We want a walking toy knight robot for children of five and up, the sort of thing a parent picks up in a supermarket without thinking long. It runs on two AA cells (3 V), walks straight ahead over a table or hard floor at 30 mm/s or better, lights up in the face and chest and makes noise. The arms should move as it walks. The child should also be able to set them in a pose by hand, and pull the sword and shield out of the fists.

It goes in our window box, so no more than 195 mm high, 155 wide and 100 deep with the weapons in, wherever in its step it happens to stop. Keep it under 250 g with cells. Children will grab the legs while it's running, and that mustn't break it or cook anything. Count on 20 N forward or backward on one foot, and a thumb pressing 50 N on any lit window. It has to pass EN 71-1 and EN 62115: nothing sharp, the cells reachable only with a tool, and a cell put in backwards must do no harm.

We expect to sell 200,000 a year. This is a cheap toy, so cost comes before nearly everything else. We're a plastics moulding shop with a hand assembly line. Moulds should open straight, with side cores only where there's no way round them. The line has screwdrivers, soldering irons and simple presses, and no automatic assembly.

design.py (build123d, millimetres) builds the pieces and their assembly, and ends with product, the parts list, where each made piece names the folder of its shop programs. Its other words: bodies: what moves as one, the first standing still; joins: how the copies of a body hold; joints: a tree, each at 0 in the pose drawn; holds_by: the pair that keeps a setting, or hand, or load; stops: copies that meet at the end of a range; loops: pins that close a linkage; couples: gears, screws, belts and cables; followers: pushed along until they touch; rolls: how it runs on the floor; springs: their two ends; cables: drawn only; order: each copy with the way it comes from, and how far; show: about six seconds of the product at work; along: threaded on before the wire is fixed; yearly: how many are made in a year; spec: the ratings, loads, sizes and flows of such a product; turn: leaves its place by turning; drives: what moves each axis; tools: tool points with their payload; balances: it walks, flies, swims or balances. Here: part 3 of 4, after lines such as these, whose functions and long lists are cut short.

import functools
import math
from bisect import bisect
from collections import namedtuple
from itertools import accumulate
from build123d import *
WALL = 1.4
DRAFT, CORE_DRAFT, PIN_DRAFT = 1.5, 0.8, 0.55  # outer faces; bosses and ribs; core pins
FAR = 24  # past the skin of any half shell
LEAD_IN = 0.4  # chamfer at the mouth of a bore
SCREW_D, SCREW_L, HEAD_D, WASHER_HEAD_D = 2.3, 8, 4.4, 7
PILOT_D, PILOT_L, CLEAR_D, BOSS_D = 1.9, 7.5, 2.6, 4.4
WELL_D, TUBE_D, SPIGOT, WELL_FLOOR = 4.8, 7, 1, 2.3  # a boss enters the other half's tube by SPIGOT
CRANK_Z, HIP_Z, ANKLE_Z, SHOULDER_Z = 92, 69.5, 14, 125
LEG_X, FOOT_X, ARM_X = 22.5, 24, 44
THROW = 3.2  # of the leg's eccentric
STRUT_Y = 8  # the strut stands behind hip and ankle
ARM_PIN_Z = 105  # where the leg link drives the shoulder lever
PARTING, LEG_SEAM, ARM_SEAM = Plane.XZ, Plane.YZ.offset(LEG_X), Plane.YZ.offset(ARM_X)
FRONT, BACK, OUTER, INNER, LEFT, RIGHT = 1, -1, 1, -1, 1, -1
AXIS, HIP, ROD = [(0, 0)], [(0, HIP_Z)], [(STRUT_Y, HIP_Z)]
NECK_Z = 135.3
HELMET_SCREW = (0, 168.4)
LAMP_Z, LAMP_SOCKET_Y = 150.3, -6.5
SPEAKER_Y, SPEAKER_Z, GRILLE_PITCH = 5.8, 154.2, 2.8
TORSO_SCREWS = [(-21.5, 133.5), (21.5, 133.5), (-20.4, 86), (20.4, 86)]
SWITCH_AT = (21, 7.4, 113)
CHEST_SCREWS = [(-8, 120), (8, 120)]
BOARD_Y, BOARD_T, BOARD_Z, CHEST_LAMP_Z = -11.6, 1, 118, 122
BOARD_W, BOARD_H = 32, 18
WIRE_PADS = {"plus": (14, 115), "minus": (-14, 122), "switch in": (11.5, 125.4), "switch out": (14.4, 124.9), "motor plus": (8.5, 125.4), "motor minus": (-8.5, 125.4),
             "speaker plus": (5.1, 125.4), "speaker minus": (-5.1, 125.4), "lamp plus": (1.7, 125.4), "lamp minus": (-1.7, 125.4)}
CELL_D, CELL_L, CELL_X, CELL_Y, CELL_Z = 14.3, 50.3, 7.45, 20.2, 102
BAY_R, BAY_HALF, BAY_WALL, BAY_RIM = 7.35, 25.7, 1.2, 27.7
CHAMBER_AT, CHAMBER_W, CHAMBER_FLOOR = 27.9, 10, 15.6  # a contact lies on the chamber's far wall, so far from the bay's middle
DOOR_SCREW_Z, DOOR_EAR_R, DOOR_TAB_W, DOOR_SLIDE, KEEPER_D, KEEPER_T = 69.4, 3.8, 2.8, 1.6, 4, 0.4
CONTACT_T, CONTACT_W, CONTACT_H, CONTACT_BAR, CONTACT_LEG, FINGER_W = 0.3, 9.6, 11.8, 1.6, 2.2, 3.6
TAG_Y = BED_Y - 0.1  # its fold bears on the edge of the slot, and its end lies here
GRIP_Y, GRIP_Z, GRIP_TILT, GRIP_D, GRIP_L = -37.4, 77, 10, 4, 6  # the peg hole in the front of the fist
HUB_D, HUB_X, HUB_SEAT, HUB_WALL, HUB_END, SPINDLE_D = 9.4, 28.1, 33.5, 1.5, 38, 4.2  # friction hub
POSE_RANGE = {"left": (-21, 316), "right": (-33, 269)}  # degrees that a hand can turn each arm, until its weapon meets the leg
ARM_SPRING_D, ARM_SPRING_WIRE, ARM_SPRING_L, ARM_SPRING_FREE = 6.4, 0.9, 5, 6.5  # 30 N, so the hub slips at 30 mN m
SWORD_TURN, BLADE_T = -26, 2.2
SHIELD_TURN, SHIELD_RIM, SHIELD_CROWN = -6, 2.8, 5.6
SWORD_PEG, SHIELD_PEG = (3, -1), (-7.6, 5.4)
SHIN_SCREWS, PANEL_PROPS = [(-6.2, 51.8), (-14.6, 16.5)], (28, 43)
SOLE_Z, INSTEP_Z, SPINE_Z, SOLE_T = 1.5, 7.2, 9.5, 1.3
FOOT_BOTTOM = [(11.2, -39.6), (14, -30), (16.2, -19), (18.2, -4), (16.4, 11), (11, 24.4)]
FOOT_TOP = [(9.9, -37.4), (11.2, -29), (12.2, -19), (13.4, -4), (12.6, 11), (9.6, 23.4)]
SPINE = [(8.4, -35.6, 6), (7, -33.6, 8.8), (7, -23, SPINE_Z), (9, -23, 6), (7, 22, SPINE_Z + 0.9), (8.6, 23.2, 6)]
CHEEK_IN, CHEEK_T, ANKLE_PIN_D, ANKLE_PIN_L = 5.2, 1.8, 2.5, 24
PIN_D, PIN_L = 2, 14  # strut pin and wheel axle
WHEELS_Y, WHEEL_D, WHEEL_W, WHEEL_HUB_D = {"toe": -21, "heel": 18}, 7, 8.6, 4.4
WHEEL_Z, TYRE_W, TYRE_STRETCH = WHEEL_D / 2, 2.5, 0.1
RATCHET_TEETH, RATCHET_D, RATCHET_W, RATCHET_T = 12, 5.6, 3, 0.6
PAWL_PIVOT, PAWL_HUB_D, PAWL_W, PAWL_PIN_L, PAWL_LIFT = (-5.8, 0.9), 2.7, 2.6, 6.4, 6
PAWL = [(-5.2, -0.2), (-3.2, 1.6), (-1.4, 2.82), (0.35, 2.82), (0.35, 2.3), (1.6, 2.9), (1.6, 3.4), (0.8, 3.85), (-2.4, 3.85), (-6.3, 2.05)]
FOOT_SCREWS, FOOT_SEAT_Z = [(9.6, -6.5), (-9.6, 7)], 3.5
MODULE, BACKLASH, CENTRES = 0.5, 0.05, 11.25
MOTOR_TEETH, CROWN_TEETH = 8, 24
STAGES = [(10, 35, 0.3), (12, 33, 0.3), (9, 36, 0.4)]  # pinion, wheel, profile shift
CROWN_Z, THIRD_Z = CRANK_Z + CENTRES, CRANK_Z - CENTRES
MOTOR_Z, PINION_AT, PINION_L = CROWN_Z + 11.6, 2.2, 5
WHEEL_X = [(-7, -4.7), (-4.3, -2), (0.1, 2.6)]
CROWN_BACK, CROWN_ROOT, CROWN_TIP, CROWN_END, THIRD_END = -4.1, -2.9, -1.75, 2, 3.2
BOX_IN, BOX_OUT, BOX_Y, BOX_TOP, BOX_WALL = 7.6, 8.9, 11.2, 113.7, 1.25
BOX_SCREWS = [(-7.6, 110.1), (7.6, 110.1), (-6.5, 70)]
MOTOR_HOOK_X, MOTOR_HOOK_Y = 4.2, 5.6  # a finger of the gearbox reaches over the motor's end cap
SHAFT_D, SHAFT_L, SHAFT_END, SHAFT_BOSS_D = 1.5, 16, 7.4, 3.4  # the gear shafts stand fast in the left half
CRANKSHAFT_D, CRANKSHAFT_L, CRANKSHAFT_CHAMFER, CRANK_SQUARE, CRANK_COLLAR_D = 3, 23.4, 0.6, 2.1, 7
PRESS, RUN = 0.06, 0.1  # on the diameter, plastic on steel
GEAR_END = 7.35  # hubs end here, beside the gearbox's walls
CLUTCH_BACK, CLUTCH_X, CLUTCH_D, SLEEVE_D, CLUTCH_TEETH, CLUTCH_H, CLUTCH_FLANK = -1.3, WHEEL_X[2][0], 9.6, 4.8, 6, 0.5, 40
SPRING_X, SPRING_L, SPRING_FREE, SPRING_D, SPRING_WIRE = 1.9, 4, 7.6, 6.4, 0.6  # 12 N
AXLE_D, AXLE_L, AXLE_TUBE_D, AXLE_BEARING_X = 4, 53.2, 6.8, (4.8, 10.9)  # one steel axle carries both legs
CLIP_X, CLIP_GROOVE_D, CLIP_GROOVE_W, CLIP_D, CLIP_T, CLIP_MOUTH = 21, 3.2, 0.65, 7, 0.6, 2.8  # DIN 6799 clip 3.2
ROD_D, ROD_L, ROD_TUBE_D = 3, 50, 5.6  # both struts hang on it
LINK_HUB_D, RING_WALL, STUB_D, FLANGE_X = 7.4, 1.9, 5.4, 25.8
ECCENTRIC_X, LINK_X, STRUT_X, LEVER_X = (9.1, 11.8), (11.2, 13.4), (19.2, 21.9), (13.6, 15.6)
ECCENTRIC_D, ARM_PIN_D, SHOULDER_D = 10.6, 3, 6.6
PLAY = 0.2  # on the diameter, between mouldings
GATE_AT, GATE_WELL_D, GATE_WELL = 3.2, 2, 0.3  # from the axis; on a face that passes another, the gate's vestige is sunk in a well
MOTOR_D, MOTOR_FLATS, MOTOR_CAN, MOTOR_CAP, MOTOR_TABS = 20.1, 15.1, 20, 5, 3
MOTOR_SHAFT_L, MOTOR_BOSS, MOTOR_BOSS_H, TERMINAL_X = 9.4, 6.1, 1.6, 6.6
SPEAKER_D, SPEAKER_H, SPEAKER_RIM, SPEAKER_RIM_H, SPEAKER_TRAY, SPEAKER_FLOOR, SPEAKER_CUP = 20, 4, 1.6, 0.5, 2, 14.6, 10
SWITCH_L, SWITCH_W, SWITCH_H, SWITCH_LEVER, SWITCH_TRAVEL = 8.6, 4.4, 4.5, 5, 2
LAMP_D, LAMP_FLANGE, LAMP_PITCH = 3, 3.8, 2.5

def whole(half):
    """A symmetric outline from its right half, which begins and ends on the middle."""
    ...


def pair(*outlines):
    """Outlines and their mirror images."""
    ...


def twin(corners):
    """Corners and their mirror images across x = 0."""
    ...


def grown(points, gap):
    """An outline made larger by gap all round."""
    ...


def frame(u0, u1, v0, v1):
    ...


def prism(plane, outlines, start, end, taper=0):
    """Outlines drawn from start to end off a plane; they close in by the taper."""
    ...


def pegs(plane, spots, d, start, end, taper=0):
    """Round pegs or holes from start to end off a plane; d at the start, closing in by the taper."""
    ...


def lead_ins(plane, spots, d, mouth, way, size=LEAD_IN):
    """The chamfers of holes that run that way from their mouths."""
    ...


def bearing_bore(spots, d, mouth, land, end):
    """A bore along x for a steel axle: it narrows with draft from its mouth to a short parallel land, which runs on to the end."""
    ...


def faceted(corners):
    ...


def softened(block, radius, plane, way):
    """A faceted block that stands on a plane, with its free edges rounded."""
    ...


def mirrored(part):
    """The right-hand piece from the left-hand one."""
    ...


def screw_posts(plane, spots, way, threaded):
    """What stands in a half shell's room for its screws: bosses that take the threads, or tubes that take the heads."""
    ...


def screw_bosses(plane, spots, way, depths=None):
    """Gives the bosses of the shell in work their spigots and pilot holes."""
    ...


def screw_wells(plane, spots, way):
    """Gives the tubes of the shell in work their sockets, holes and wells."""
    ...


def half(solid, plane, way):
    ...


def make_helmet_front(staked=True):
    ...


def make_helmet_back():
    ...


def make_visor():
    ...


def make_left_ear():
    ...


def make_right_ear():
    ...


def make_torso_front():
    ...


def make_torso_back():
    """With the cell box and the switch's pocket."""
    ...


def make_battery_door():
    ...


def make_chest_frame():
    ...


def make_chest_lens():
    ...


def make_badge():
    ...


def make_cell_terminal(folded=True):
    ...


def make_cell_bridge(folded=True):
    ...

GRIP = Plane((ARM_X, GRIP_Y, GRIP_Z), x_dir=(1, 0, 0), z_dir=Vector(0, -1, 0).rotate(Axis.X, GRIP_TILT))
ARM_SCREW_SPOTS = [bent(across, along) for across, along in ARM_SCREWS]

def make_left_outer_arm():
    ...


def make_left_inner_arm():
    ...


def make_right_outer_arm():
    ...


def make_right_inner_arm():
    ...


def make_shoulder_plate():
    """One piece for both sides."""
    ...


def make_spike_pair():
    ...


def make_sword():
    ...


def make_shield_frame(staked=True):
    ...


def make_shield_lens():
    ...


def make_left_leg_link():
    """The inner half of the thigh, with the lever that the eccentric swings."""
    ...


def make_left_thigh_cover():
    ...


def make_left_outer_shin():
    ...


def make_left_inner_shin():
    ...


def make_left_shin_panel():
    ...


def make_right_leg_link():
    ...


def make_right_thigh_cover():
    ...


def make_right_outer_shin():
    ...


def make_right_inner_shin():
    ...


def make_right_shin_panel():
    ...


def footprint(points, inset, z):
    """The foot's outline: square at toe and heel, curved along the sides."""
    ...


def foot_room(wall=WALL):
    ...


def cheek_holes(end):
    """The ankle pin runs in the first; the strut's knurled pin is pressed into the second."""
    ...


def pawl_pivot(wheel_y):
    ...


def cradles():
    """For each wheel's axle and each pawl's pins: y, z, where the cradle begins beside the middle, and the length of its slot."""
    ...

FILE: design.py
def make_foot():
    with BuildPart() as room:
        add(foot_room())
        add(pegs(Plane.XY, FOOT_SCREWS, BOSS_D, FOOT_SEAT_Z + 1.2, 12, -CORE_DRAFT), mode=Mode.SUBTRACT)
        for y, z, near, _ in cradles():  # ribs close the sole's cradles and take the weight
            add(prism(Plane.XY, pair(frame(near + 0.3, near + 1.5, y - 1.8, y + 1.8)), z + PIN_D / 2 + (0.02 if z == WHEEL_Z else 0.2), 12, -CORE_DRAFT), mode=Mode.SUBTRACT)
    with BuildPart() as foot:
        loft([footprint(FOOT_BOTTOM, 0, SOLE_Z), footprint(FOOT_TOP, 0, INSTEP_Z)], ruled=True)
        add(softened(faceted(twin(SPINE)), 1.5, Plane.XY.offset(SPINE[0][2]), 1))
        add(pegs(Plane.XY, FOOT_SCREWS, BOSS_D + 0.3, INSTEP_Z - 1, FOOT_SEAT_Z + SCREW_L + 1.6, CORE_DRAFT))
        add(room.part, mode=Mode.SUBTRACT)
        cheeks = prism(Plane.XY, pair(frame(CHEEK_IN, CHEEK_IN + CHEEK_T, -5, STRUT_Y + 5)), SPINE_Z - 0.3, ANKLE_Z + 4, CORE_DRAFT)
        with BuildSketch(Plane.YZ, mode=Mode.PRIVATE) as side:  # cheeks for the two pins
            with Locations((STRUT_Y / 2, ANKLE_Z)):
                SlotCenterToCenter(STRUT_Y, 5.4)
            Polygon((-4, 8), (STRUT_Y + 4, 8), (STRUT_Y + 2.64, ANKLE_Z + 0.5), (-2.64, ANKLE_Z + 0.5), align=None)
        add((cheeks & extrude(side.sketch, 10, both=True, mode=Mode.PRIVATE)).solids())
        add(cheek_holes(CHEEK_IN + CHEEK_T + 0.2), mode=Mode.SUBTRACT)
        add(pegs(Plane.XY, FOOT_SCREWS, PILOT_D, FOOT_SEAT_Z, FOOT_SEAT_Z + SCREW_L + 0.6, PIN_DRAFT), mode=Mode.SUBTRACT)
    return foot.part


def make_sole():
    toe, heel = WHEELS_Y.values()
    wide, long = (WHEEL_W + 0.4) / 2, WHEEL_D / 2 + 0.3
    with BuildPart() as sole:
        loft([footprint(FOOT_BOTTOM, 1.8, SOLE_Z), footprint(FOOT_BOTTOM, 2.95, SOLE_Z + SOLE_T)], ruled=True)
        add(pegs(Plane.XY, FOOT_SCREWS, TUBE_D, SOLE_Z + 0.5, FOOT_SEAT_Z + 1.2))
        add(prism(Plane.XY, pair(frame(6.6, 7.8, toe, heel)), SOLE_Z + 0.5, WHEEL_Z + 0.7))  # stiffening ribs
        for y, z, near, length in cradles():
            add(prism(Plane.XY, pair(frame(near, length / 2 + 1, y - 2, y + 2)), SOLE_Z + 0.5, z + 0.7))
            with BuildSketch(Plane.YZ):
                with Locations((y, z + 2 + RUN / 2)):
                    SlotCenterToCenter(4, PIN_D + RUN, rotation=90)
            extrude(amount=length / 2, both=True, mode=Mode.SUBTRACT)
        add(prism(Plane.XY, [frame(-wide, wide, toe - long, toe + long), frame(-wide, wide, heel - long, 30)], 0, 10), mode=Mode.SUBTRACT)
        add(pegs(Plane.XY, FOOT_SCREWS, WELL_D, 0, FOOT_SEAT_Z), mode=Mode.SUBTRACT)
        add(pegs(Plane.XY, FOOT_SCREWS, CLEAR_D, 0, 10), mode=Mode.SUBTRACT)
    return sole.part


def make_ratchet_wheel():
    """The same from both ends, with a seat for a tyre on each side of its teeth."""
    with BuildPart() as ratchet:
        add(pegs(Plane.YZ, AXIS, WHEEL_HUB_D, -WHEEL_W / 2, WHEEL_W / 2))
        chamfer(ratchet.edges().filter_by(GeomType.CIRCLE), 0.3)
        with BuildSketch(Plane.YZ):
            with PolarLocations(RATCHET_D / 2, RATCHET_TEETH, 90):
                Rectangle(RATCHET_D / 4, RATCHET_T, align=(Align.MAX, Align.CENTER))
        extrude(amount=RATCHET_W / 2, both=True)
        bore(PIN_D + RUN)
    return ratchet.part


def make_tyre():
    """Stretched onto its wheel."""
    with BuildPart() as tyre:
        add(pegs(Plane.YZ, AXIS, WHEEL_D, -TYRE_W / 2, TYRE_W / 2))
        chamfer(tyre.edges().filter_by(GeomType.CIRCLE), 0.3)
        bore(WHEEL_HUB_D - TYRE_STRETCH)
    return tyre.part


def make_pawl():
    """About its wheel's axis; its weight lays it on the teeth."""
    with BuildPart() as pawl:
        with BuildSketch(Plane.YZ):
            Polygon(*PAWL, align=None)
            with Locations(PAWL_PIVOT):
                Circle(PAWL_HUB_D / 2)
        extrude(amount=PAWL_W / 2, both=True)
        add(pegs(Plane.YZ, [PAWL_PIVOT], PIN_D, -PAWL_PIN_L / 2, PAWL_PIN_L / 2))
    return pawl.part


# ======== Drive. What turns is built about the x axis, but the motor's pinion and the crankshaft about z
def gear_sketch(teeth, shift, first, plane):
    """Involute teeth of 20 degrees; the first points that way, in degrees from the plane's x."""
    pitch, pressure = MODULE * teeth / 2, math.radians(20)
    base, tip, root = pitch * math.cos(pressure), pitch + MODULE * (1 + shift - 0.1 * (teeth < 10)), pitch - MODULE * (1.25 - shift)
    start = max(base, root)

    def flank(radius, tooth, side):
        roll = math.acos(base / max(radius, base))
        angle = (MODULE * (math.pi / 2 + 2 * shift * math.tan(pressure)) - BACKLASH) / (2 * pitch) + math.tan(pressure) - pressure - math.tan(roll) + roll
        turn = math.radians(first) + 2 * math.pi * tooth / teeth + side * angle
        return plane.from_local_coords((radius * math.cos(turn), radius * math.sin(turn), 0))

    edges = []
    for k in range(teeth):
        for side in (-1, 1):
            edges.append(Edge.make_three_point_arc(*(flank(r, k, side) for r in (start, (start + tip) / 2, tip))))
            if root < start:
                edges.append(Edge.make_line(flank(root, k, side), flank(start, k, side)))
        edges += [Edge.make_line(flank(tip, k, -1), flank(tip, k, 1)), Edge.make_line(flank(root, k, 1), flank(root, k + 1, -1))]
    return Face(Wire(edges))


def pinion(stage, toward, start, end):
    """Adds a stage's pinion, with a gap toward its wheel."""
    teeth, _, shift = STAGES[stage]
    extrude(gear_sketch(teeth, shift, toward + 180 / teeth, Plane.YZ.offset(start)), end - start, dir=(1, 0, 0))


def wheel(stage, toward):
    """Adds a stage's wheel, with a tooth toward its pinion."""
    (_, teeth, shift), (start, end) = STAGES[stage], WHEEL_X[stage]
    extrude(gear_sketch(teeth, -shift, toward, Plane.YZ.offset(start)), end - start, dir=(1, 0, 0))


def bore(d, start=-FAR, end=FAR):
    add(pegs(Plane.YZ, AXIS, d, start, end), mode=Mode.SUBTRACT)


def running_bore(shaft_d, mouth):
    """With a lead-in at its left end, where the shaft enters."""
    bore(shaft_d + RUN)
    add(lead_ins(Plane.YZ, AXIS, shaft_d + RUN, mouth, -1, 0.3), mode=Mode.SUBTRACT)


def gate_well(face, way):
    add(pegs(Plane.YZ, [(0, GATE_AT)], GATE_WELL_D, face, face + way * GATE_WELL, 20), mode=Mode.SUBTRACT)


def make_motor_pinion():
    with BuildPart() as gear:
        extrude(gear_sketch(MOTOR_TEETH, 0.5, 180 / MOTOR_TEETH, Plane.XY), PINION_L, dir=(0, 0, 1))
        Hole((PIN_D - PRESS) / 2)
    return gear.part


def make_crown_gear():
    with BuildPart() as gear:
        pinion(0, -90, WHEEL_X[0][0], CROWN_BACK)
        add(pegs(Plane.YZ, AXIS, 3, WHEEL_X[0][0], -GEAR_END))  # takes the thrust, and keeps the gate's vestige off the wall
        add(pegs(Plane.YZ, AXIS, MODULE * CROWN_TEETH + 2.4, CROWN_BACK, CROWN_ROOT))
        add(pegs(Plane.YZ, AXIS, SHAFT_BOSS_D, CROWN_ROOT, CROWN_END, PIN_DRAFT))
        pitch = MODULE * CROWN_TEETH / 2
        tooth = faceted([(x, side * wide, radius) for radius, thick in ((pitch - 0.1, 0), (pitch + 1.1, 0.03)) for x, wide in ((CROWN_ROOT - 0.1, 0.56 + thick), (CROWN_TIP, 0.1 + thick)) for side in (-1, 1)])
        add([tooth.rotate(Axis.X, 360 * k / CROWN_TEETH) for k in range(CROWN_TEETH)])
        running_bore(SHAFT_D, CROWN_END)
    return gear.part


def make_second_gear():
    """Idles on the plain part of the crankshaft."""
    with BuildPart() as gear:
        wheel(0, 90)
        pinion(1, -90, WHEEL_X[0][1], CLUTCH_BACK - 0.2)
        add(pegs(Plane.YZ, AXIS, 10, -GEAR_END, WHEEL_X[0][0]))
        running_bore(CRANKSHAFT_D, CLUTCH_BACK - 0.2)
        gate_well(-GEAR_END, 1)
    return gear.part


def make_third_gear():
    with BuildPart() as gear:
        wheel(1, 90)
        start = WHEEL_X[2][0] - 0.3
        add(pegs(Plane.YZ, AXIS, 6, WHEEL_X[1][1], start, CORE_DRAFT))
        pinion(2, 90, start, THIRD_END)
        running_bore(SHAFT_D, THIRD_END)
    return gear.part


def clutch_teeth(gap=0.0):
    """Radial ridges, nylon in acetal and greased, which ride out of their grooves at 55 to 60 mN m; run dry, at 110, half the motor's stall."""
    top, foot = 0.3 + gap / 2, 0.3 + gap / 2 + (CLUTCH_H + 0.2 + gap) / math.tan(math.radians(CLUTCH_FLANK))
    ridge = [(CLUTCH_X - 0.2, -foot), (CLUTCH_X + CLUTCH_H + gap, -top), (CLUTCH_X + CLUTCH_H + gap, top), (CLUTCH_X - 0.2, foot)]
    tooth = prism(Plane.XY, [ridge], SLEEVE_D / 2 - 0.3, CLUTCH_D / 2 - 0.2 + 3 * gap)
    return [tooth.rotate(Axis.X, 360 * k / CLUTCH_TEETH) for k in range(CLUTCH_TEETH)]


def make_clutch_hub():
    """Pressed onto the crankshaft's knurl, until its sleeve meets the collar."""
    with BuildPart() as hub:
        add(pegs(Plane.YZ, AXIS, CLUTCH_D, CLUTCH_BACK, CLUTCH_X))
        add(pegs(Plane.YZ, AXIS, SLEEVE_D, CLUTCH_X, SPRING_X + SPRING_L, PIN_DRAFT))
        add(clutch_teeth())
        bore(CRANKSHAFT_D - PRESS)
        add(lead_ins(Plane.YZ, AXIS, CRANKSHAFT_D - PRESS, SPRING_X + SPRING_L, -1, 0.3), mode=Mode.SUBTRACT)
    return hub.part


def make_output_gear():
    with BuildPart() as gear:
        wheel(2, -90)
        add(clutch_teeth(0.05), mode=Mode.SUBTRACT)
        bore(SPRING_D + 0.4, SPRING_X)
        bore(SLEEVE_D + RUN)
    return gear.part


def coil(d, wire, length):
    with BuildPart() as spring:
        with BuildSketch():
            Circle(d / 2)
            Circle(d / 2 - wire, mode=Mode.SUBTRACT)
        extrude(amount=length)
    return spring.part


def make_clutch_spring():
    return coil(SPRING_D, SPRING_WIRE, SPRING_L)


def make_shoulder_spring():
    return coil(ARM_SPRING_D, ARM_SPRING_WIRE, ARM_SPRING_L)


def crankshaft_profile():
    """Radius and place along the shaft."""
    radius, end, edge, collar = CRANKSHAFT_D / 2, CRANKSHAFT_L / 2, CRANKSHAFT_CHAMFER, SPRING_X + SPRING_L
    return [(0, -end), (radius - edge, -end), (radius, edge - end), (radius, collar), (CRANK_COLLAR_D / 2, collar), (CRANK_COLLAR_D / 2, GEAR_END), (radius, GEAR_END),
            (radius, end - edge), (radius - edge, end), (0, end)]


def make_crankshaft():
    """Its collar seats the clutch's hub and spring, and its square ends key the eccentrics; knurled under the hub only."""
    with BuildPart() as shaft:
        with BuildSketch(Plane.XZ):
            Polygon(*crankshaft_profile(), align=None)
        revolve(axis=Axis.Z)
        for end in (1, -1):
            with BuildSketch(Plane.XY.offset(end * ECCENTRIC_X[0])):
                Circle(CRANKSHAFT_D)
                Rectangle(CRANK_SQUARE, CRANK_SQUARE, mode=Mode.SUBTRACT)
            extrude(amount=end * CRANKSHAFT_L, mode=Mode.SUBTRACT)
    return shaft.part


def make_eccentric():
    """One piece for both sides."""
    near, far = ECCENTRIC_X
    socket = frame(*[side * (CRANK_SQUARE - PRESS) / 2 for side in (-1, 1, -1, 1)])
    with BuildPart() as crank:
        add(pegs(Plane.YZ, [(0, THROW)], ECCENTRIC_D, near, far))
        chamfer(crank.edges().sort_by(Axis.X)[-1], 0.3)
        add(prism(Plane.YZ, [socket], near, far), mode=Mode.SUBTRACT)
        add(prism(Plane.YZ, [grown(socket, 0.2)], near, near + 0.2, 45), mode=Mode.SUBTRACT)
        gate_well(far, -1)
    return crank.part


def make_hip_axle():
    """With a groove for each leg's clip."""
    with BuildPart() as axle:
        Cylinder(AXLE_D / 2, AXLE_L)
        chamfer(axle.edges().filter_by(GeomType.CIRCLE), LEAD_IN)
        with Locations(*((0, 0, end * (CLIP_X + CLIP_GROOVE_W / 2)) for end in (1, -1))):
            Cylinder(AXLE_D, CLIP_GROOVE_W, mode=Mode.SUBTRACT)
            Cylinder(CLIP_GROOVE_D / 2, CLIP_GROOVE_W)
    return axle.part


def make_strut():
    """With the leg it makes a parallelogram, which keeps the foot level. One piece for both sides, about its lower pin, x = 0 in the middle of the foot."""
    length, (near, far) = HIP_Z - ANKLE_Z, (x - FOOT_X for x in STRUT_X)
    with BuildPart() as strut:
        with BuildSketch(Plane.YZ.offset(near)):
            with Locations((0, 0), (0, length)):
                Circle(ROD_D)
            Polygon(*frame(-1.8, 1.8, 0, length), align=None)
        extrude(amount=far - near)
        add(pegs(Plane.YZ, AXIS, 4.4, far, CHEEK_IN - 0.15, CORE_DRAFT))
        for z, d, lead in ((0, PIN_D, 0.3), (length, ROD_D, 0.7)):
            add(pegs(Plane.YZ, [(0, z)], d + RUN, -FAR, FAR) + lead_ins(Plane.YZ, [(0, z)], d + RUN, near, 1, lead), mode=Mode.SUBTRACT)
    return strut.part


def lever_hollow(gap=0.0):
    """The bore that runs on the gearbox's stub, and the coring behind it."""
    return pegs(Plane.YZ, AXIS, STUB_D + PLAY + gap, LEVER_X[0], FLANGE_X - 1.6 + gap, PIN_DRAFT) + pegs(Plane.YZ, AXIS, 3.4 + gap, FLANGE_X - 2, FLANGE_X + 3.2 + gap, 1)


def make_shoulder_lever():
    """The arm's shaft, with the lever that the leg link swings; one piece for both sides."""
    reach, end = SHOULDER_Z - ARM_PIN_Z, HUB_SEAT + HUB_WALL + ARM_SPRING_L
    with BuildPart() as lever:
        with BuildSketch(Plane.YZ.offset(LEVER_X[0])):
            Circle(4.6)
            with Locations((0, -reach)):
                Circle(2.4)
            Polygon((-3.4, 0), (-2.2, -reach), (2.2, -reach), (3.4, 0), align=None)
        extrude(amount=LEVER_X[1] - LEVER_X[0])
        add(pegs(Plane.YZ, [(0, -reach)], ARM_PIN_D, LEVER_X[0], LINK_X[0] - 0.2))
        add(pegs(Plane.YZ, AXIS, 8.8, LEVER_X[1], FLANGE_X, CORE_DRAFT))
        add(pegs(Plane.YZ, AXIS, SHOULDER_D, FLANGE_X, HUB_SEAT, 0.6))
        add(pegs(Plane.YZ, AXIS, SPINDLE_D, HUB_SEAT, end))
        add(lever_hollow(), mode=Mode.SUBTRACT)
        add(pegs(Plane.YZ, AXIS, PILOT_D, end, end - SCREW_L - 0.7, PIN_DRAFT), mode=Mode.SUBTRACT)
    return lever.part


def motor_shape(gap, bottom, top):
    """The motor's can, so much larger; its flats lean apart toward the gearbox's seam."""
    radius, flat = MOTOR_D / 2 + gap, MOTOR_FLATS / 2 + gap
    with BuildPart() as can:
        with BuildSketch(Plane.XY.offset(bottom)):
            Circle(radius)
            Polygon(*whole([(0, -flat - 0.08), (14, 0.08 - flat), (14, flat - 0.08), (0, flat + 0.08)]), align=None, mode=Mode.INTERSECT)
        extrude(amount=top - bottom)
        add(prism(PARTING, [whole([(0, bottom), (14, bottom + 0.14), (14, top - 0.14), (0, top)])], -14, 14), mode=Mode.INTERSECT)
    return can.part


def gear_room(grow, depth):
    """The gear chamber, so much larger and so deep from the seam."""
    with BuildPart() as chamber:
        for x in (0, depth):
            out = grow - x * math.tan(math.radians(CORE_DRAFT))
            wide, top, floor = BOX_Y - BOX_WALL + out, BOX_TOP - BOX_WALL + out, HIP_Z + 0.6 - out
            low = wide - 0.7
            with BuildSketch(Plane.YZ.offset(x)):
                with BuildLine():
                    Polyline((-low, THIRD_Z), (-wide, CRANK_Z - 3), (-wide, top), (wide, top), (wide, CRANK_Z - 3), (low, THIRD_Z), (low - 1.4, floor), (0, floor), (0, THIRD_Z - low))
                    RadiusArc((0, THIRD_Z - low), (-low, THIRD_Z), low)
                make_face()
        loft(ruled=True)
    return chamber.part


def motor_bed(gap=0.0):
    """For a 130 motor, 20.1 x 15.1 over all of its 25 of length."""
    return motor_shape(0.05 + gap, MOTOR_Z - 0.1 - gap, MOTOR_Z + MOTOR_CAN + MOTOR_CAP + 0.3)


def gearbox_notches():
    """The openings on the seam: for the motor's boss, and the wires' way up its front."""
    return [*pegs(Plane.XY, AXIS, MOTOR_BOSS + 0.1, BOX_TOP - 2, MOTOR_Z + 1), prism(PARTING, [whole([(0, NECK_Z - 7.6), (5, NECK_Z - 7.4), (5, NECK_Z), (0, NECK_Z)])], 0, 12)]


def shaft_bosses(side):
    """Of the crown gear and the third gear: the place, and how far in the boss reaches. The crown's teeth push it against the right one."""
    ends = (CROWN_END + 0.2, THIRD_END + 0.15) if side == LEFT else (GEAR_END + 0.05, 0.15 - WHEEL_X[1][0])
    return zip(([(0, CROWN_Z)], [(0, THIRD_Z)]), ends)


def gearbox_half(side):
    """Drawn on the left. The left half holds the gear shafts and takes the screws' heads; the right takes their threads."""
    threaded, (bearing, tube_end), crank = side == RIGHT, AXLE_BEARING_X, [(0, CRANK_Z)]
    with BuildPart() as room:
        add(gear_room(0, BOX_IN))
        add(screw_posts(Plane.YZ, BOX_SCREWS, 1, threaded), mode=Mode.SUBTRACT)
        y, z = BOX_SCREWS[1]
        add(prism(Plane.YZ, pair([(y - 1.5, z), (y, z - 1.5), (BOX_Y, z - 1.5), (BOX_Y, BOX_TOP), (y - 1.5, BOX_TOP)]), -1, 9, -CORE_DRAFT), mode=Mode.SUBTRACT)
        add(pegs(Plane.YZ, HIP, AXLE_D + 0.8, 0, bearing, CORE_DRAFT))
        add(pegs(Plane.YZ, HIP, AXLE_TUBE_D - 0.2, bearing, BOX_OUT, -CORE_DRAFT) + pegs(Plane.YZ, ROD, ROD_TUBE_D - 0.2, -1, BOX_OUT, -CORE_DRAFT), mode=Mode.SUBTRACT)
        for spot, end in shaft_bosses(side):
            add(pegs(Plane.YZ, spot, SHAFT_BOSS_D, end, BOX_OUT, -PIN_DRAFT), mode=Mode.SUBTRACT)
    with BuildPart() as shroud:  # the head stands on its rim until the torso is closed
        add(half(motor_shape(BOX_WALL + 0.05, BOX_TOP - 0.4, MOTOR_Z + MOTOR_CAN + MOTOR_CAP + 1.7), Plane.YZ, 1))
        above = prism(PARTING, [[(-1, NECK_Z - 0.1), (14, NECK_Z - 0.26), (14, 150), (-1, 150)]], -12, 12)
        add(above - prism(Plane.YZ, [frame(MOTOR_HOOK_Y, 14, 130, 152)], -2, MOTOR_HOOK_X, CORE_DRAFT), mode=Mode.SUBTRACT)
    with BuildPart() as box:
        add(gear_room(BOX_WALL, BOX_OUT))
        add(shroud.part)
        add(pegs(Plane.YZ, BOX_SCREWS[2:], TUBE_D, 0, 2 if threaded else 4, CORE_DRAFT))
        add(pegs(Plane.YZ, BOX_SCREWS[2:], BOSS_D, 0, 7.7 if threaded else 2, CORE_DRAFT))
        add(pegs(Plane.YZ, HIP, AXLE_TUBE_D, 0, tube_end, PIN_DRAFT) + pegs(Plane.YZ, ROD, ROD_TUBE_D, 0, tube_end, PIN_DRAFT))
        add(pegs(Plane.YZ, [(0, SHOULDER_Z)], STUB_D, MOTOR_D / 2 + 0.5, 17, PIN_DRAFT))
        chamfer(box.edges().group_by(Axis.X)[-1], 0.3)
        add(room.part, mode=Mode.SUBTRACT)
        add(motor_bed(), mode=Mode.SUBTRACT)
        for notch in gearbox_notches():
            add(notch, mode=Mode.SUBTRACT)
        for spot, end in shaft_bosses(side):
            d, depth = (SHAFT_D - 0.02, SHAFT_END) if side == LEFT else (SHAFT_D + RUN / 2, FAR)
            add(pegs(Plane.YZ, spot, d, 0, depth) + lead_ins(Plane.YZ, spot, d, end, 1, 0.3), mode=Mode.SUBTRACT)
        for spot, d, inner, outer in ((crank, CRANKSHAFT_D, BOX_IN, None), (HIP, AXLE_D, bearing, tube_end), (ROD, ROD_D, 0, tube_end)):
            add(bearing_bore(spot, d + RUN, 0, BOX_OUT if outer else BOX_IN, FAR) + lead_ins(Plane.YZ, spot, d + RUN, inner, 1, 0.3), mode=Mode.SUBTRACT)
            if outer:
                add(lead_ins(Plane.YZ, spot, d + RUN, outer, -1, 0.3), mode=Mode.SUBTRACT)
        add(pegs(Plane.YZ, [(0, SHOULDER_Z)], 3, 17, 12, CORE_DRAFT), mode=Mode.SUBTRACT)
        if threaded:
            screw_bosses(Plane.YZ, BOX_SCREWS, 1)
        else:
            screw_wells(Plane.YZ, BOX_SCREWS, 1)
    return box.part


def make_left_gearbox_half():
    return gearbox_half(LEFT)


def make_right_gearbox_half():
    return mirrored(gearbox_half(RIGHT))


def make_board():
    """The bare board, parts side up."""
    with BuildPart() as board:
        with BuildSketch():
            RectangleRounded(BOARD_W, BOARD_H, 2)
            with Locations(*((x, z - BOARD_Z) for x, z in CHEST_SCREWS)):
                Circle(CLEAR_D / 2, mode=Mode.SUBTRACT)
            with Locations(*((x, CHEST_LAMP_Z - BOARD_Z) for x in (-LAMP_PITCH / 2, LAMP_PITCH / 2))):
                Circle(0.45, mode=Mode.SUBTRACT)
        extrude(amount=BOARD_T)
    return board.part


# ======== Bought parts
UP, DOWN = (Align.CENTER, Align.CENTER, Align.MIN), (Align.CENTER, Align.CENTER, Align.MAX)


def make_screw(washer_d=0):
    """Pan-head tapping screw with a cross recess; a washer head if it has a diameter."""
    with BuildPart() as screw:
        with BuildSketch(Plane.XZ):
            Polygon((0, -SCREW_L), (0.25, -SCREW_L), (SCREW_D / 2, 1.84 - SCREW_L), (SCREW_D / 2, 0), (HEAD_D / 2, 0), (HEAD_D / 2, 1.1), (1.45, 1.91), (0, 1.91), align=None)
        revolve(axis=Axis.Z)
        if washer_d:
            Cylinder(washer_d / 2, 0.5, align=UP)
        with BuildSketch(Plane.XY.offset(1.91)):
            Rectangle(2.2, 0.5)
            Rectangle(0.5, 2.2)
        extrude(amount=-1, mode=Mode.SUBTRACT)
    return screw.part


def make_pin(d, length):
    with BuildPart() as pin:
        Cylinder(d / 2, length, align=UP)
        chamfer(pin.edges().filter_by(GeomType.CIRCLE), d / 10)
    return pin.part


def make_clip():
    with BuildPart() as clip:
        with BuildSketch():
            Circle(CLIP_D / 2)
            Circle(CLIP_GROOVE_D / 2, mode=Mode.SUBTRACT)
            Rectangle(CLIP_D, CLIP_MOUTH, align=(Align.MIN, Align.CENTER), mode=Mode.SUBTRACT)
        extrude(amount=CLIP_T)
    return clip.part


def make_retaining_washer():
    """Grips the thread of the door's screw behind the door, and keeps it captive."""
    with BuildPart() as washer:
        Cylinder(KEEPER_D / 2, KEEPER_T, align=UP)
        Hole(SCREW_D / 2 + 0.02)  # as stretched over the thread
    return washer.part


def make_cell():
    with BuildPart() as cell:
        Cylinder(CELL_D / 2, CELL_L - 1.2, align=UP)
        chamfer(cell.edges().filter_by(GeomType.CIRCLE), 0.4)
        Cylinder(2.55, CELL_L, align=UP)
    return cell.part


def make_lamp():
    with BuildPart() as lamp:
        Cylinder(LAMP_D / 2, 5.15, align=UP)
        fillet(lamp.edges().sort_by(Axis.Z)[-1], LAMP_D / 2 - 0.1)
        Cylinder(LAMP_FLANGE / 2, 1, align=UP)
        with GridLocations(LAMP_PITCH, 0, 2, 1):
            Box(0.5, 0.5, 4, align=DOWN)  # leads
    return lamp.part


def make_motor():
    with BuildPart() as motor:
        with BuildSketch():  # the can, and the plastic end cap flush with it
            Circle(MOTOR_D / 2)
            Rectangle(MOTOR_D + 1, MOTOR_FLATS, mode=Mode.INTERSECT)
        extrude(amount=-MOTOR_CAN - MOTOR_CAP)
        fillet(motor.faces().sort_by(Axis.Z)[-1].edges(), 0.9)
        Cylinder(MOTOR_BOSS / 2, MOTOR_BOSS_H, align=UP)
        Cylinder(PIN_D / 2 + 0.02, 2 * MOTOR_BOSS_H + 2, mode=Mode.SUBTRACT)
        with Locations((0, 0, -MOTOR_CAN - MOTOR_CAP)):
            Cylinder(MOTOR_BOSS / 2, MOTOR_TABS / 2, align=DOWN)  # rear bearing
            with GridLocations(2 * TERMINAL_X, 0, 2, 1):
                Box(0.4, 2, MOTOR_TABS, align=DOWN)  # terminals
    return motor.part


def make_motor_shaft():
    with BuildPart() as shaft:
        with Locations((0, 0, MOTOR_SHAFT_L)):
            Cylinder(PIN_D / 2, MOTOR_SHAFT_L + MOTOR_BOSS_H + 0.9, align=DOWN)
        chamfer(shaft.edges().group_by(Axis.Z)[-1], 0.2)
    return shaft.part


def make_speaker():
    """Basket, magnet, gasket, cone and solder tags as one unit; the sound goes to +z."""
    rim, floor, g = SPEAKER_D / 2 - SPEAKER_RIM, SPEAKER_FLOOR / 2, -SPEAKER_RIM_H
    with BuildPart() as speaker:
        with BuildSketch(Plane.XZ):
            Polygon((0, -0.6), (3.6, -1.3), (rim, g), (rim, 0), (SPEAKER_D / 2, 0), (SPEAKER_D / 2, 2 * g), (rim - 0.3, 2 * g), (floor + 0.4, g - SPEAKER_TRAY),
                    (SPEAKER_CUP / 2, g - SPEAKER_TRAY), (SPEAKER_CUP / 2, -SPEAKER_H), (0, -SPEAKER_H), align=None)
        revolve(axis=Axis.Z)
        with Locations((0, -(SPEAKER_FLOOR + SPEAKER_CUP) / 4, g - SPEAKER_TRAY)):
            Box(3.8, 1.7, 0.6, align=DOWN)
    return speaker.part


def make_switch_body():
    with BuildPart() as switch:
        Box(SWITCH_L, SWITCH_W, SWITCH_H, align=UP)
        with Locations((0, 0, SWITCH_H)):
            Box(2.2 + SWITCH_TRAVEL, 1.7, 2, mode=Mode.SUBTRACT)
        with GridLocations(2, 0, 3, 1):
            Box(0.6, 0.4, 3.2, align=DOWN)  # solder tags
    return switch.part


def make_switch_lever():
    with BuildPart() as lever:
        with Locations((-SWITCH_TRAVEL / 2, 0, SWITCH_H - 0.95)):
            Box(2, 1.5, SWITCH_LEVER + 0.95, align=UP)
    return lever.part


# ======== Places
def on_x(x, y, z, way=1):
    """Turns a piece's +z toward +x or -x."""
    return Pos(x, y, z) * Rot(0, 90 * way, 0)


def on_y(x, y, z, way=1):
    """Turns a piece's +z toward the back or the front."""
    return Pos(x, y, z) * Rot(-90 * way, 0, 0)


def in_fist(side, turn, peg):
    return Pos((side - 1) * ARM_X, 0, 0) * GRIP.location * Rot(0, 0, turn) * Pos(-peg[0], -peg[1], 0)


SIDES = {"left": LEFT, "right": RIGHT}
HALF_TURN = Rot(0, 0, 180)
WHEEL_AT = [Pos(side * FOOT_X, y, WHEEL_Z) for side in (LEFT, RIGHT) for y in WHEELS_Y.values()]
MOTOR_AT = Pos(0, 0, MOTOR_Z) * Rot(180, 0, 0)
SWITCH_PLACE = on_y(*SWITCH_AT) * Rot(0, 0, 90)

if __name__ == "__main__":
    screw, washer_screw, shoulder_spring, clip = make_screw(), make_screw(WASHER_HEAD_D), make_shoulder_spring(), make_clip()
    shaft, pin, ankle_pin = make_pin(SHAFT_D, SHAFT_L), make_pin(PIN_D, PIN_L), make_pin(ANKLE_PIN_D, ANKLE_PIN_L)
    lever, plate, spikes, strut, eccentric = make_shoulder_lever(), make_shoulder_plate(), make_spike_pair(), make_strut(), make_eccentric()
    foot, sole, ratchet, tyre, pawl = make_foot(), make_sole(), make_ratchet_wheel(), make_tyre(), make_pawl()
    terminal, cell, lamp = make_cell_terminal(), make_cell(), make_lamp()
    both, turns = (LEFT, RIGHT), (Pos(), HALF_TURN)
    assembly = Compound(children=[
        Pos() * make_torso_back(),  # Torso back-1
        Pos() * make_torso_front(),  # Torso front-1
        *[on_y(x, WELL_FLOOR, z) * screw for x, z in TORSO_SCREWS],  # Torso screw
        Pos() * make_chest_frame(),  # Chest frame-1
        Pos() * make_chest_lens(),  # Chest lens-1
        Pos() * make_badge(),  # Badge-1
        on_y(0, BOARD_Y - BOARD_T, BOARD_Z) * HALF_TURN * make_board(),  # Board-1
        *[on_y(x, BOARD_Y, z) * screw for x, z in CHEST_SCREWS],  # Board screw
        on_y(0, BOARD_Y - BOARD_T - 1, CHEST_LAMP_Z, -1) * lamp,  # Chest lamp-1
        Pos() * make_battery_door(),  # Battery door-1
        on_y(0, BAY_RIM, DOOR_SCREW_Z) * screw,  # Door screw-1
        on_y(0, BAY_RIM - WALL, DOOR_SCREW_Z) * make_retaining_washer(),  # Retaining washer-1
        Pos(CELL_X, CELL_Y, CELL_Z - CELL_L / 2) * cell,  # Cell-1
        Pos(-CELL_X, CELL_Y, CELL_Z + CELL_L / 2) * Rot(180, 0, 0) * cell,  # Cell-2
        *[Pos(side * CELL_X, CHAMBER_FLOOR + CONTACT_H, CELL_Z + CHAMBER_AT) * Rot(0, 180, 0) * terminal for side in both],  # Cell terminal
        Pos(0, CHAMBER_FLOOR + CONTACT_H, CELL_Z - CHAMBER_AT) * make_cell_bridge(),  # Cell bridge-1
        SWITCH_PLACE * make_switch_body(),  # Switch-1
        SWITCH_PLACE * make_switch_lever(),  # Switch slider-1
        Pos() * make_helmet_front(),  # Helmet front-1
        Pos() * make_helmet_back(),  # Helmet back-1
        on_y(0, WELL_FLOOR, HELMET_SCREW[1]) * screw,  # Helmet screw-1
        Pos() * make_visor(),  # Visor-1
        on_y(0, LAMP_SOCKET_Y + 1, LAMP_Z, -1) * lamp,  # Visor lamp-1
        on_y(0, SPEAKER_Y, SPEAKER_Z) * HALF_TURN * make_speaker(),  # Speaker-1
        Pos() * make_left_ear(),  # Left ear-1
        Pos() * make_right_ear(),  # Right ear-1
        Pos() * make_left_gearbox_half(),  # Left gearbox half-1
        Pos() * make_right_gearbox_half(),  # Right gearbox half-1
        *[on_x(WELL_FLOOR, y, z) * screw for y, z in BOX_SCREWS],  # Gearbox screw
        MOTOR_AT * make_motor(),  # Motor-1
        MOTOR_AT * make_motor_shaft(),  # Motor shaft-1
        MOTOR_AT * Pos(0, 0, PINION_AT) * make_motor_pinion(),  # Motor pinion-1
        Pos(0, 0, CROWN_Z) * make_crown_gear(),  # Crown gear-1
        Pos(0, 0, CRANK_Z) * make_second_gear(),  # Second gear-1
        Pos(0, 0, THIRD_Z) * make_third_gear(),  # Third gear-1
        *[on_x(SHAFT_END - SHAFT_L, 0, z) * shaft for z in (CROWN_Z, THIRD_Z)],  # Gear shaft
        on_x(0, 0, CRANK_Z) * make_crankshaft(),  # Crankshaft-1
        Pos(0, 0, CRANK_Z) * make_clutch_hub(),  # Clutch hub-1
        Pos(0, 0, CRANK_Z) * make_output_gear(),  # Output gear-1
        on_x(SPRING_X, 0, CRANK_Z) * make_clutch_spring(),  # Clutch spring-1
        *[Pos(0, 0, CRANK_Z) * Rot(0, turn, 0) * eccentric for turn in (0, 180)],  # Eccentric
        on_x(0, 0, HIP_Z) * make_hip_axle(),  # Hip axle-1
        *[on_x(x, 0, HIP_Z) * clip for x in (CLIP_X, -CLIP_X - CLIP_T)],  # Hip clip
        on_x(-ROD_L / 2, STRUT_Y, HIP_Z) * make_pin(ROD_D, ROD_L),  # Strut rod-1
        Pos() * make_left_leg_link(),  # Left leg link-1
        Pos() * make_right_leg_link(),  # Right leg link-1
        *[Pos(side * FOOT_X, STRUT_Y, ANKLE_Z) * turn * strut for side, turn in zip(both, turns)],  # Strut
        Pos() * make_left_thigh_cover(),  # Left thigh cover-1
        Pos() * make_right_thigh_cover(),  # Right thigh cover-1
        Pos() * make_left_outer_shin(),  # Left outer shin-1
        Pos() * make_left_inner_shin(),  # Left inner shin-1
        Pos() * make_left_shin_panel(),  # Left shin panel-1
        Pos() * make_right_outer_shin(),  # Right outer shin-1
        Pos() * make_right_inner_shin(),  # Right inner shin-1
        Pos() * make_right_shin_panel(),  # Right shin panel-1

        *[on_x(side * (LEG_X - WELL_FLOOR), y, z, -side) * screw for side in both for y, z in SHIN_SCREWS],  # Shin screw
        *[on_x(side * FOOT_X - ANKLE_PIN_L / 2, 0, ANKLE_Z) * ankle_pin for side in both],  # Ankle pin
        *[Pos(side * FOOT_X, 0, 0) * foot for side in both],  # Foot
        *[Pos(side * FOOT_X, 0, 0) * sole for side in both],  # Sole
        *[place * ratchet for place in WHEEL_AT],  # Ratchet wheel
        *[place * Pos(end * (RATCHET_W + TYRE_W) / 2, 0, 0) * tyre for place in WHEEL_AT for end in both],  # Tyre
        *[place * on_x(-PIN_L / 2, 0, 0) * pin for place in WHEEL_AT],  # Wheel axle
        *[place * pawl for place in WHEEL_AT],  # Pawl
        *[on_x(side * FOOT_X - PIN_L / 2, STRUT_Y, ANKLE_Z) * pin for side in both],  # Strut pin
        *[Pos(side * FOOT_X + x, y, FOOT_SEAT_Z) * Rot(180, 0, 0) * screw for side in both for x, y in FOOT_SCREWS],  # Foot screw
        *[turn * Pos(0, 0, SHOULDER_Z) * lever for turn in turns],  # Shoulder lever
        *[turn * on_x(HUB_SEAT + HUB_WALL, 0, SHOULDER_Z) * shoulder_spring for turn in turns],  # Shoulder spring
        *[turn * on_x(HUB_SEAT + HUB_WALL + ARM_SPRING_L, 0, SHOULDER_Z) * washer_screw for turn in turns],  # Shoulder screw
        Pos() * make_left_inner_arm(),  # Left inner arm-1
        Pos() * make_left_outer_arm(),  # Left outer arm-1
        Pos() * make_right_inner_arm(),  # Right inner arm-1
        Pos() * make_right_outer_arm(),  # Right outer arm-1
        *[on_x(side * (ARM_X - WELL_FLOOR), y, z, -side) * screw for side in both for y, z in ARM_SCREW_SPOTS],  # Arm screw
        *[turn * plate for turn in turns],  # Shoulder plate
        *[turn * spikes for turn in turns],  # Spike pair
        in_fist(RIGHT, SWORD_TURN, SWORD_PEG) * make_sword(),  # Sword-1
        in_fist(LEFT, SHIELD_TURN, SHIELD_PEG) * make_shield_frame(),  # Shield frame-1
        in_fist(LEFT, SHIELD_TURN, SHIELD_PEG) * make_shield_lens(),  # Shield lens-1
    ])

# ======== Product
DARK, SILVER, GREEN, WHITE = "#3a4450 plastic", "#b4b6b4 plastic", "#4f9a2c frosted plastic", "#ecebe4 plastic"
MADE = [
    ("ABS", DARK, ["Torso back", "Torso front", "Battery door", "Helmet front", "Helmet back", "Foot", "Sole"]),
    ("ABS", DARK, [f"{side} {part}" for side in ("Left", "Right") for part in ("leg link", "thigh cover", "shin panel", "inner arm", "outer arm")]),
    ("ABS", SILVER, ["Chest frame", "Badge", "Shoulder plate", "Shield frame", "Left outer shin", "Left inner shin", "Right outer shin", "Right inner shin"]),
    ("ABS", WHITE, ["Left gearbox half", "Right gearbox half"]),
    ("PC", GREEN, ["Visor", "Chest lens", "Shield lens"]),
    ("PVC", SILVER, ["Left ear", "Right ear"]),
    ("PVC", "#26282a plastic", ["Spike pair"]),
    ("PP", "#bcc2c6 plastic", ["Sword"]),
    ("TPE", "black rubber", ["Tyre"]),
    ("acetal (POM)", WHITE, ["Motor pinion", "Crown gear", "Second gear", "Third gear", "Output gear", "Eccentric", "Strut", "Shoulder lever", "Ratchet wheel", "Pawl"]),
    ("PA6", WHITE, ["Clutch hub"]),
    ("cold-heading steel C10C", "steel", ["Crankshaft", "Hip axle"]),
    ("spring steel", "steel", ["Clutch spring", "Shoulder spring"]),
    ("stainless spring steel 301", "nickel", ["Cell terminal", "Cell bridge"]),
    ("FR4", "green", ["Board"]),
]
TRAITS = {"Cell terminal": {"flexible": True, "set": True}, "Cell bridge": {"flexible": True, "set": True}, "Helmet front": {"set": True}, "Shield frame": {"set": True}}
MOTOR, SWITCH, SCREW = "small brushed DC motor 130, 3 V, 12000 rpm, knurled shaft, suppressed with 100 nF", "slide switch SS-12D07, 0.5 A 50 V", f"TAPPING {SCREW_D}x{SCREW_L}"
BOUGHT = {
    **{f"{where} screw": {"bought": SCREW} for where in ("Torso", "Board", "Door", "Helmet", "Gearbox", "Shin", "Foot", "Arm")},
    "Shoulder screw": {"bought": "washer-head tapping screw 2.3 x 8, head 7", "material": "steel", "finish": "zinc steel", "grams": 0.5,
                       "threads": [{"male": True, "d": SCREW_D, "pitch": -1, "from": [0, 0, 0], "to": [0, 0, -SCREW_L]}]},
    "Retaining washer": {"bought": f"nylon retaining washer for {SCREW_D} screws, {KEEPER_D} x {KEEPER_T}", "material": "PA6", "finish": "white plastic", "grams": 0.004},
    "Gear shaft": {"bought": f"steel pin {SHAFT_D} x {SHAFT_L}, one end knurled", "material": "steel", "finish": "steel", "grams": 0.22},
    "Strut pin": {"bought": f"steel pin {PIN_D} x {PIN_L}, one end knurled", "material": "steel", "finish": "steel", "grams": 0.35},
    "Strut rod": {"bought": f"ISO2338 {ROD_D}x{ROD_L}"},
    "Hip clip": {"bought": f"DIN6799 {CLIP_GROOVE_D}"},
    "Wheel axle": {"bought": f"ISO2338 {PIN_D}x{PIN_L}"},
    "Ankle pin": {"bought": f"ISO2338 {ANKLE_PIN_D}x{ANKLE_PIN_L}"},
    "Cell": {"bought": "CELL AA", "grams": 23},
    "Chest lamp": {"bought": "LED 3"},
    "Visor lamp": {"bought": "LED 3"},
    "Motor": {"bought": MOTOR, "material": "steel", "finish": "zinc steel", "grams": 16.6},
    "Motor shaft": {"bought": MOTOR, "material": "steel", "finish": "steel", "grams": 0.3},
    "Speaker": {"bought": "mylar toy speaker 20 mm, 8 ohm, 0.25 W", "material": "steel", "finish": "black plastic", "grams": 2.5},
    "Switch": {"bought": SWITCH, "material": "steel", "finish": "zinc steel", "grams": 0.5},
    "Switch slider": {"bought": SWITCH, "material": "PA6", "finish": "black plastic", "grams": 0.03},
}
X, Y, Z = [1, 0, 0], [0, 1, 0], [0, 0, 1]
AHEAD, BELOW, TO_RIGHT = [0, -1, 0], [0, 0, -1], [-1, 0, 0]


def hinge(name, on, at, axis=X, moves=None, **more):
    return {"name": name, "type": "hinge", "on": on, "moves": moves or name, "at": list(at), "axis": axis, **more}


def slot(first, second, at):
    return {"between": [first, second], "type": "slot", "at": list(at), "axis": X, "along": Z}


def put(way, travel, *copies):
    return {"put": list(copies), "from": list(way), "travel": travel}


def group(name, first, *steps):
    return {"group": name, "steps": [{"put": first if isinstance(first, list) else [first]}, *steps]}


def one_wheel(name, end):
    """The bodies, joints, joins and steps of the toe's or the heel's wheel of one foot."""
    x, y = SIDES[name] * FOOT_X, WHEELS_Y[end]
    n = 1 + 2 * (name == "right") + (end == "heel")
    wheel, pawl, tyres = f"{name} {end} wheel", f"{name} {end} pawl", [f"Tyre-{2 * n - 1}", f"Tyre-{2 * n}"]
    return {
        "bodies": {wheel: [f"Ratchet wheel-{n}", *tyres], pawl: [f"Pawl-{n}"]},
        "joints": [hinge(wheel, f"{name} foot", (x, y, WHEEL_Z)), hinge(pawl, f"{name} foot", (x, *pawl_pivot(y)), range=[0, PAWL_LIFT])],
        "followers": [{"joint": pawl, "between": [f"Pawl-{n}", f"Ratchet wheel-{n}"], "toward": -1}],
        "joins": [[tyre, f"Ratchet wheel-{n}", "press"] for tyre in tyres],
        "wheels": [[wheel, *tyres]],
        "groups": [group(wheel, f"Ratchet wheel-{n}", put(X, 6, tyres[0]), put(TO_RIGHT, 6, tyres[1]), put(X, 15, f"Wheel axle-{n}"))],
        "fitting": [put(Z, 12, f"@{wheel}"), put(Z, 10, f"Pawl-{n}")]}


def one_side(name):
    """The bodies, joints, joins and steps of the leg and the arm of one side."""
    side, own = SIDES[name], name.capitalize()
    k, out, into = 1 if side == LEFT else 2, [side, 0, 0], [-side, 0, 0]
    leg, strut, foot, lever, arm = (f"{name} {part}" for part in ("leg", "strut", "foot", "lever", "arm"))
    link, cover, panel, inner_shin, outer_shin, inner_arm, outer_arm = (f"{own} {part}-1" for part in ("leg link", "thigh cover", "shin panel", "inner shin", "outer shin", "inner arm", "outer arm"))
    shin_screws, foot_screws, arm_screws, axles = ([f"{piece}-{n}" for n in (2 * k - 1, 2 * k)] for piece in ("Shin screw", "Foot screw", "Arm screw", "Wheel axle"))
    weapon = ["Shield lens-1", "Shield frame-1"] if side == LEFT else ["Sword-1"]
    (low, high), (toe, heel) = POSE_RANGE[name], (one_wheel(name, end) for end in WHEELS_Y)
    return {
        "bodies": {
            leg: [link, cover, inner_shin, outer_shin, panel, f"Ankle pin-{k}", *shin_screws],
            strut: [f"Strut-{k}"],
            foot: [f"Foot-{k}", f"Sole-{k}", f"Strut pin-{k}", *axles, *foot_screws],
            **toe["bodies"], **heel["bodies"],
            lever: [f"Shoulder lever-{k}", f"Shoulder spring-{k}", f"Shoulder screw-{k}"],
            arm: [inner_arm, outer_arm, f"Shoulder plate-{k}", f"Spike pair-{k}", *arm_screws, *weapon]},
        "joints": [
            hinge(f"{name} hip", "torso", (side * LINK_X[0], 0, HIP_Z), moves=leg),
            hinge(strut, "torso", (side * sum(STRUT_X) / 2, STRUT_Y, HIP_Z)),
            hinge(f"{name} ankle", leg, (side * FOOT_X, 0, ANKLE_Z), moves=foot),
            *toe["joints"], *heel["joints"],
            hinge(f"{name} shoulder", "torso", (side * LEVER_X[1], 0, SHOULDER_Z), moves=lever),
            hinge(f"{name} arm pose", lever, (side * HUB_SEAT, 0, SHOULDER_Z), TO_RIGHT, arm, range=[low, high], holds_by=[f"Shoulder lever-{k}", inner_arm])],
        # with the legs side by side; a stride shifts these stops, and an arm without its weapon turns all round
        "stops": [{"joint": f"{name} arm pose", "at": angle, "between": [weapon[-1], met]} for angle, met in ((low, outer_shin), (high, outer_shin if side == LEFT else cover))],
        "springs": [{"copy": f"Shoulder spring-{k}", "from": [arm, [side * (HUB_SEAT + HUB_WALL), 0, SHOULDER_Z]], "to": [lever, [side * (HUB_SEAT + HUB_WALL + ARM_SPRING_L), 0, SHOULDER_Z]]}],
        "loops": [
            slot(leg, "crank", (side * sum(ECCENTRIC_X) / 2, 0, CRANK_Z + side * THROW)),
            slot(leg, lever, (side * sum(LINK_X) / 2, 0, ARM_PIN_Z)),
            {"between": [strut, foot], "at": [side * FOOT_X, STRUT_Y, ANKLE_Z], "axis": X}],
        "followers": toe["followers"] + heel["followers"],
        "wheels": toe["wheels"] + heel["wheels"],
        "joins": [
            [f"Eccentric-{k}", "Crankshaft-1", "press"], [f"Strut pin-{k}", f"Foot-{k}", "press"], *toe["joins"], *heel["joins"],
            [cover, link, "press"],  # a light fit, which holds until the shin closes round both
            [f"Spike pair-{k}", f"Shoulder plate-{k}", "glue"],
            [weapon[0], outer_arm, "press"]],  # both halves of the fist grip the peg, and a child can pull it out
        "groups": [
            *toe["groups"], *heel["groups"],
            group(foot, f"Sole-{k}", *toe["fitting"], *heel["fitting"], put(Z, 20, f"Foot-{k}"), put(BELOW, 15, *foot_screws),
                  put(Z, 15, f"Strut-{k}"), put(X, 20, f"Strut pin-{k}"), put(X, 25, f"Ankle pin-{k}")),
            group(leg, inner_shin, put(out, 25, link), put(out, 45, f"@{foot}"), put(out, 15, cover), put(out, 15, panel), put(out, 30, outer_shin), put(into, 25, *shin_screws)),
            group(f"{name} plate", f"Shoulder plate-{k}", put(BELOW, 35, f"Spike pair-{k}")),
            group(arm, inner_arm, put(into, 20, f"Shoulder lever-{k}"), put(out, 15, f"Shoulder spring-{k}"), put(out, 20, f"Shoulder screw-{k}"), put(Z, 25, f"@{name} plate"),
                  put(out, 25, outer_arm), put(into, 20, *arm_screws))],
        # the squares set the eccentrics half a turn apart; a foot that is held level holds its strut's eye before the rod
        "fitting": [put(out, 10, f"Eccentric-{k}"), put(out, 25, f"@{leg}"), put(Z, 20, f"Hip clip-{k}"), put(out, 25, f"@{arm}")]}


def of_both(key):
    return [item for name in SIDES for item in one_side(name)[key]]


def wire(colour, *points):
    """A lead through these points, inside the torso and head."""
    ways = [(Vector(points[min(k + 1, len(points) - 1)]) - Vector(points[max(k - 1, 0)])).normalized() for k in range(len(points))]
    return {"d": 0.9, "finish": f"{colour} plastic", "through": [["torso", list(point), list(way)] for point, way in zip(points, ways)]}


def up_the_neck(colour, pad, lane, *points):
    """A lead from a pad of the board, up between the motor and the throat."""
    x, z = WIRE_PADS[pad]
    return wire(colour, at_pad(pad), (0.8 * x + 0.2 * lane, -9.8, z + 3.4), (lane, -8.7, 133.6), (lane, -8.6, 139), *points)


def round_the_motor(colour, side, *points):
    """A lead from the tag of a cell terminal, over the shoulder shaft to the board."""
    way = [(CELL_X, TAG_Y - CONTACT_T - 0.3, CELL_Z + CHAMBER_AT - 2.4), (9.6, 8.9, 129.6), (12.9, 3.6, 131.8), (13.4, -3.6, 131.4)]
    return wire(colour, *((side * x, y, z) for x, y, z in way), *points)


def at_pad(name):
    x, z = WIRE_PADS[name]
    return x, BOARD_Y + 0.3, z


CONTACTS = ["Cell terminal-1", "Cell terminal-2", "Cell bridge-1"]
STRIDE = 30  # of one crank turn, less what the ratchets lose
product = {
    "name": "Walking knight robot",
    "yearly": 200000,
    "pieces": {
        **{name: {"folder": name.lower().replace(" ", "_"), "material": material, "finish": finish, **TRAITS.get(name, {})} for material, finish, names in MADE for name in names},
        **BOUGHT},
    "bodies": {
        "torso": ["Torso back-1", "Torso front-1"],
        "motor": ["Motor shaft-1", "Motor pinion-1"],
        "crown gear": ["Crown gear-1"],
        "second gear": ["Second gear-1"],
        "third gear": ["Third gear-1"],
        "crank": ["Crankshaft-1", "Clutch hub-1", "Output gear-1", "Clutch spring-1", "Eccentric-1", "Eccentric-2"],  # the gear slips on overload
        "switch": ["Switch slider-1"],
        **one_side("left")["bodies"], **one_side("right")["bodies"]},
    "joins": [
        ["Motor pinion-1", "Motor shaft-1", "press"], ["Clutch hub-1", "Crankshaft-1", "press"], *([f"Gear shaft-{n}", "Left gearbox half-1", "press"] for n in (1, 2)),
        *([contact, "Torso back-1", "stake"] for contact in CONTACTS),  # their tags are folded over
        ["Helmet front-1", "Visor-1", "stake"], ["Visor lamp-1", "Visor-1", "glue"], ["Speaker-1", "Helmet back-1", "glue"],
        ["Badge-1", "Torso front-1", "glue"], ["Chest lamp-1", "Board-1", "solder"], ["Shield frame-1", "Shield lens-1", "stake"], *of_both("joins")],
    "joints": [
        hinge("crank", "torso", (0, 0, CRANK_Z)),
        hinge("third gear", "torso", (0, 0, THIRD_Z)),
        hinge("second gear", "torso", (-5, 0, CRANK_Z)),  # it idles on the turning crankshaft
        hinge("crown gear", "torso", (0, 0, CROWN_Z)),
        hinge("motor", "torso", (0, 0, MOTOR_Z), Z),
        {"name": "switch", "type": "slide", "on": "torso", "moves": "switch", "at": list(SWITCH_AT), "axis": BELOW, "range": [0, SWITCH_TRAVEL], "holds_by": ["Switch slider-1", "Switch-1"]},
        *of_both("joints")],
    "stops": [*({"joint": "switch", "at": end, "between": ["Switch slider-1", "Switch-1"]} for end in (0, SWITCH_TRAVEL)), *of_both("stops")],
    "loops": of_both("loops"),
    "springs": of_both("springs"),
    "followers": of_both("followers"),
    "rolls": {"along": AHEAD, "wheels": of_both("wheels")},
    "couples": [
        {"follows": "third gear", "drive": "crank", "ratio": -STAGES[2][1] / STAGES[2][0], "between": ["Third gear-1", "Output gear-1"]},
        {"follows": "second gear", "drive": "third gear", "ratio": -STAGES[1][1] / STAGES[1][0], "between": ["Second gear-1", "Third gear-1"]},
        {"follows": "crown gear", "drive": "second gear", "ratio": -STAGES[0][1] / STAGES[0][0], "between": ["Crown gear-1", "Second gear-1"]},
        {"follows": "motor", "drive": "crown gear", "ratio": CROWN_TEETH / MOTOR_TEETH, "between": ["Motor pinion-1", "Crown gear-1"]}],
    # 0.7 mN m at 9000 rpm through 115.5:1 at 62%; walking takes about 18 mN m, and the clutch ratchets at the peak
    "drives": [{"joint": "crank", "by": ["Motor-1", "Motor shaft-1"], "rated": 0.05, "peak": 0.06, "speed": 470}],
    "tools": [{"on": f"{name.capitalize()} outer arm-1", "at": [side * ARM_X, GRIP_Y, GRIP_Z], "payload_kg": 0.005} for name, side in SIDES.items()],  # as much again as its weapon
    "balances": True,
    # One rail: 3 V, 0.35 A when it walks, 0.6 A with the legs held and 1.4 A as the motor starts, from two AA cells through the board's resettable fuse.
    # The slide switch (blue, on its middle and lower tags, so down is on) carries only the 25 mA of the sound chip and its lamps; with the chip off, a resistor holds Q1 off and the motor stops.
    # The chip switches the motor through Q1 (red and black), drives the speaker through Q2 (yellow), and flashes the chest lamp and the visor lamp (green and white).
    # Each lead is cut 50 longer, to be soldered with the torso open; that slack, folded into the two forks in the chest, isn't drawn
    "cables": [
        round_the_motor("red", LEFT, (14.6, -7.2, 126.6), (14.4, -8.6, 119.6), at_pad("plus")),
        round_the_motor("black", RIGHT, (-13.8, -8.4, 126.6), at_pad("minus")),
        wire("blue", (SWITCH_AT[0], SWITCH_AT[1] - 2.8, SWITCH_AT[2] - 2), (19.8, -2, 114), (16.6, -7.6, 118.6), (12.8, -9.2, 123.2), at_pad("switch in")),
        wire("blue", (SWITCH_AT[0], SWITCH_AT[1] - 2.8, SWITCH_AT[2]), (20.4, -2, 116), (18, -7, 120.4), (15.8, -9.2, 123.6), at_pad("switch out")),
        *(up_the_neck(colour, f"motor {pole}", 3 * side, (4.2 * side, -7, 142.2), (6 * side, -3.6, 143.4), (TERMINAL_X * side, -0.6, 142.2))
          for colour, pole, side in (("red", "plus", LEFT), ("black", "minus", RIGHT))),
        *(up_the_neck("yellow", f"speaker {pole}", 1.8 * side, (2.2 * side, -6.6, 142.6), (2.4 * side, -1, 144.2), (1.2 * side, SPEAKER_Y - 3.3, SPEAKER_Z - 6.2))
          for pole, side in (("plus", LEFT), ("minus", RIGHT))),
        *(up_the_neck(colour, f"lamp {pole}", 0.6 * side, (0.7 * side, -6.6, 143.4), (side, -0.6, 146.4), (side * LAMP_PITCH / 2, LAMP_SOCKET_Y + 5, LAMP_Z))
          for colour, pole, side in (("green", "plus", LEFT), ("white", "minus", RIGHT)))],
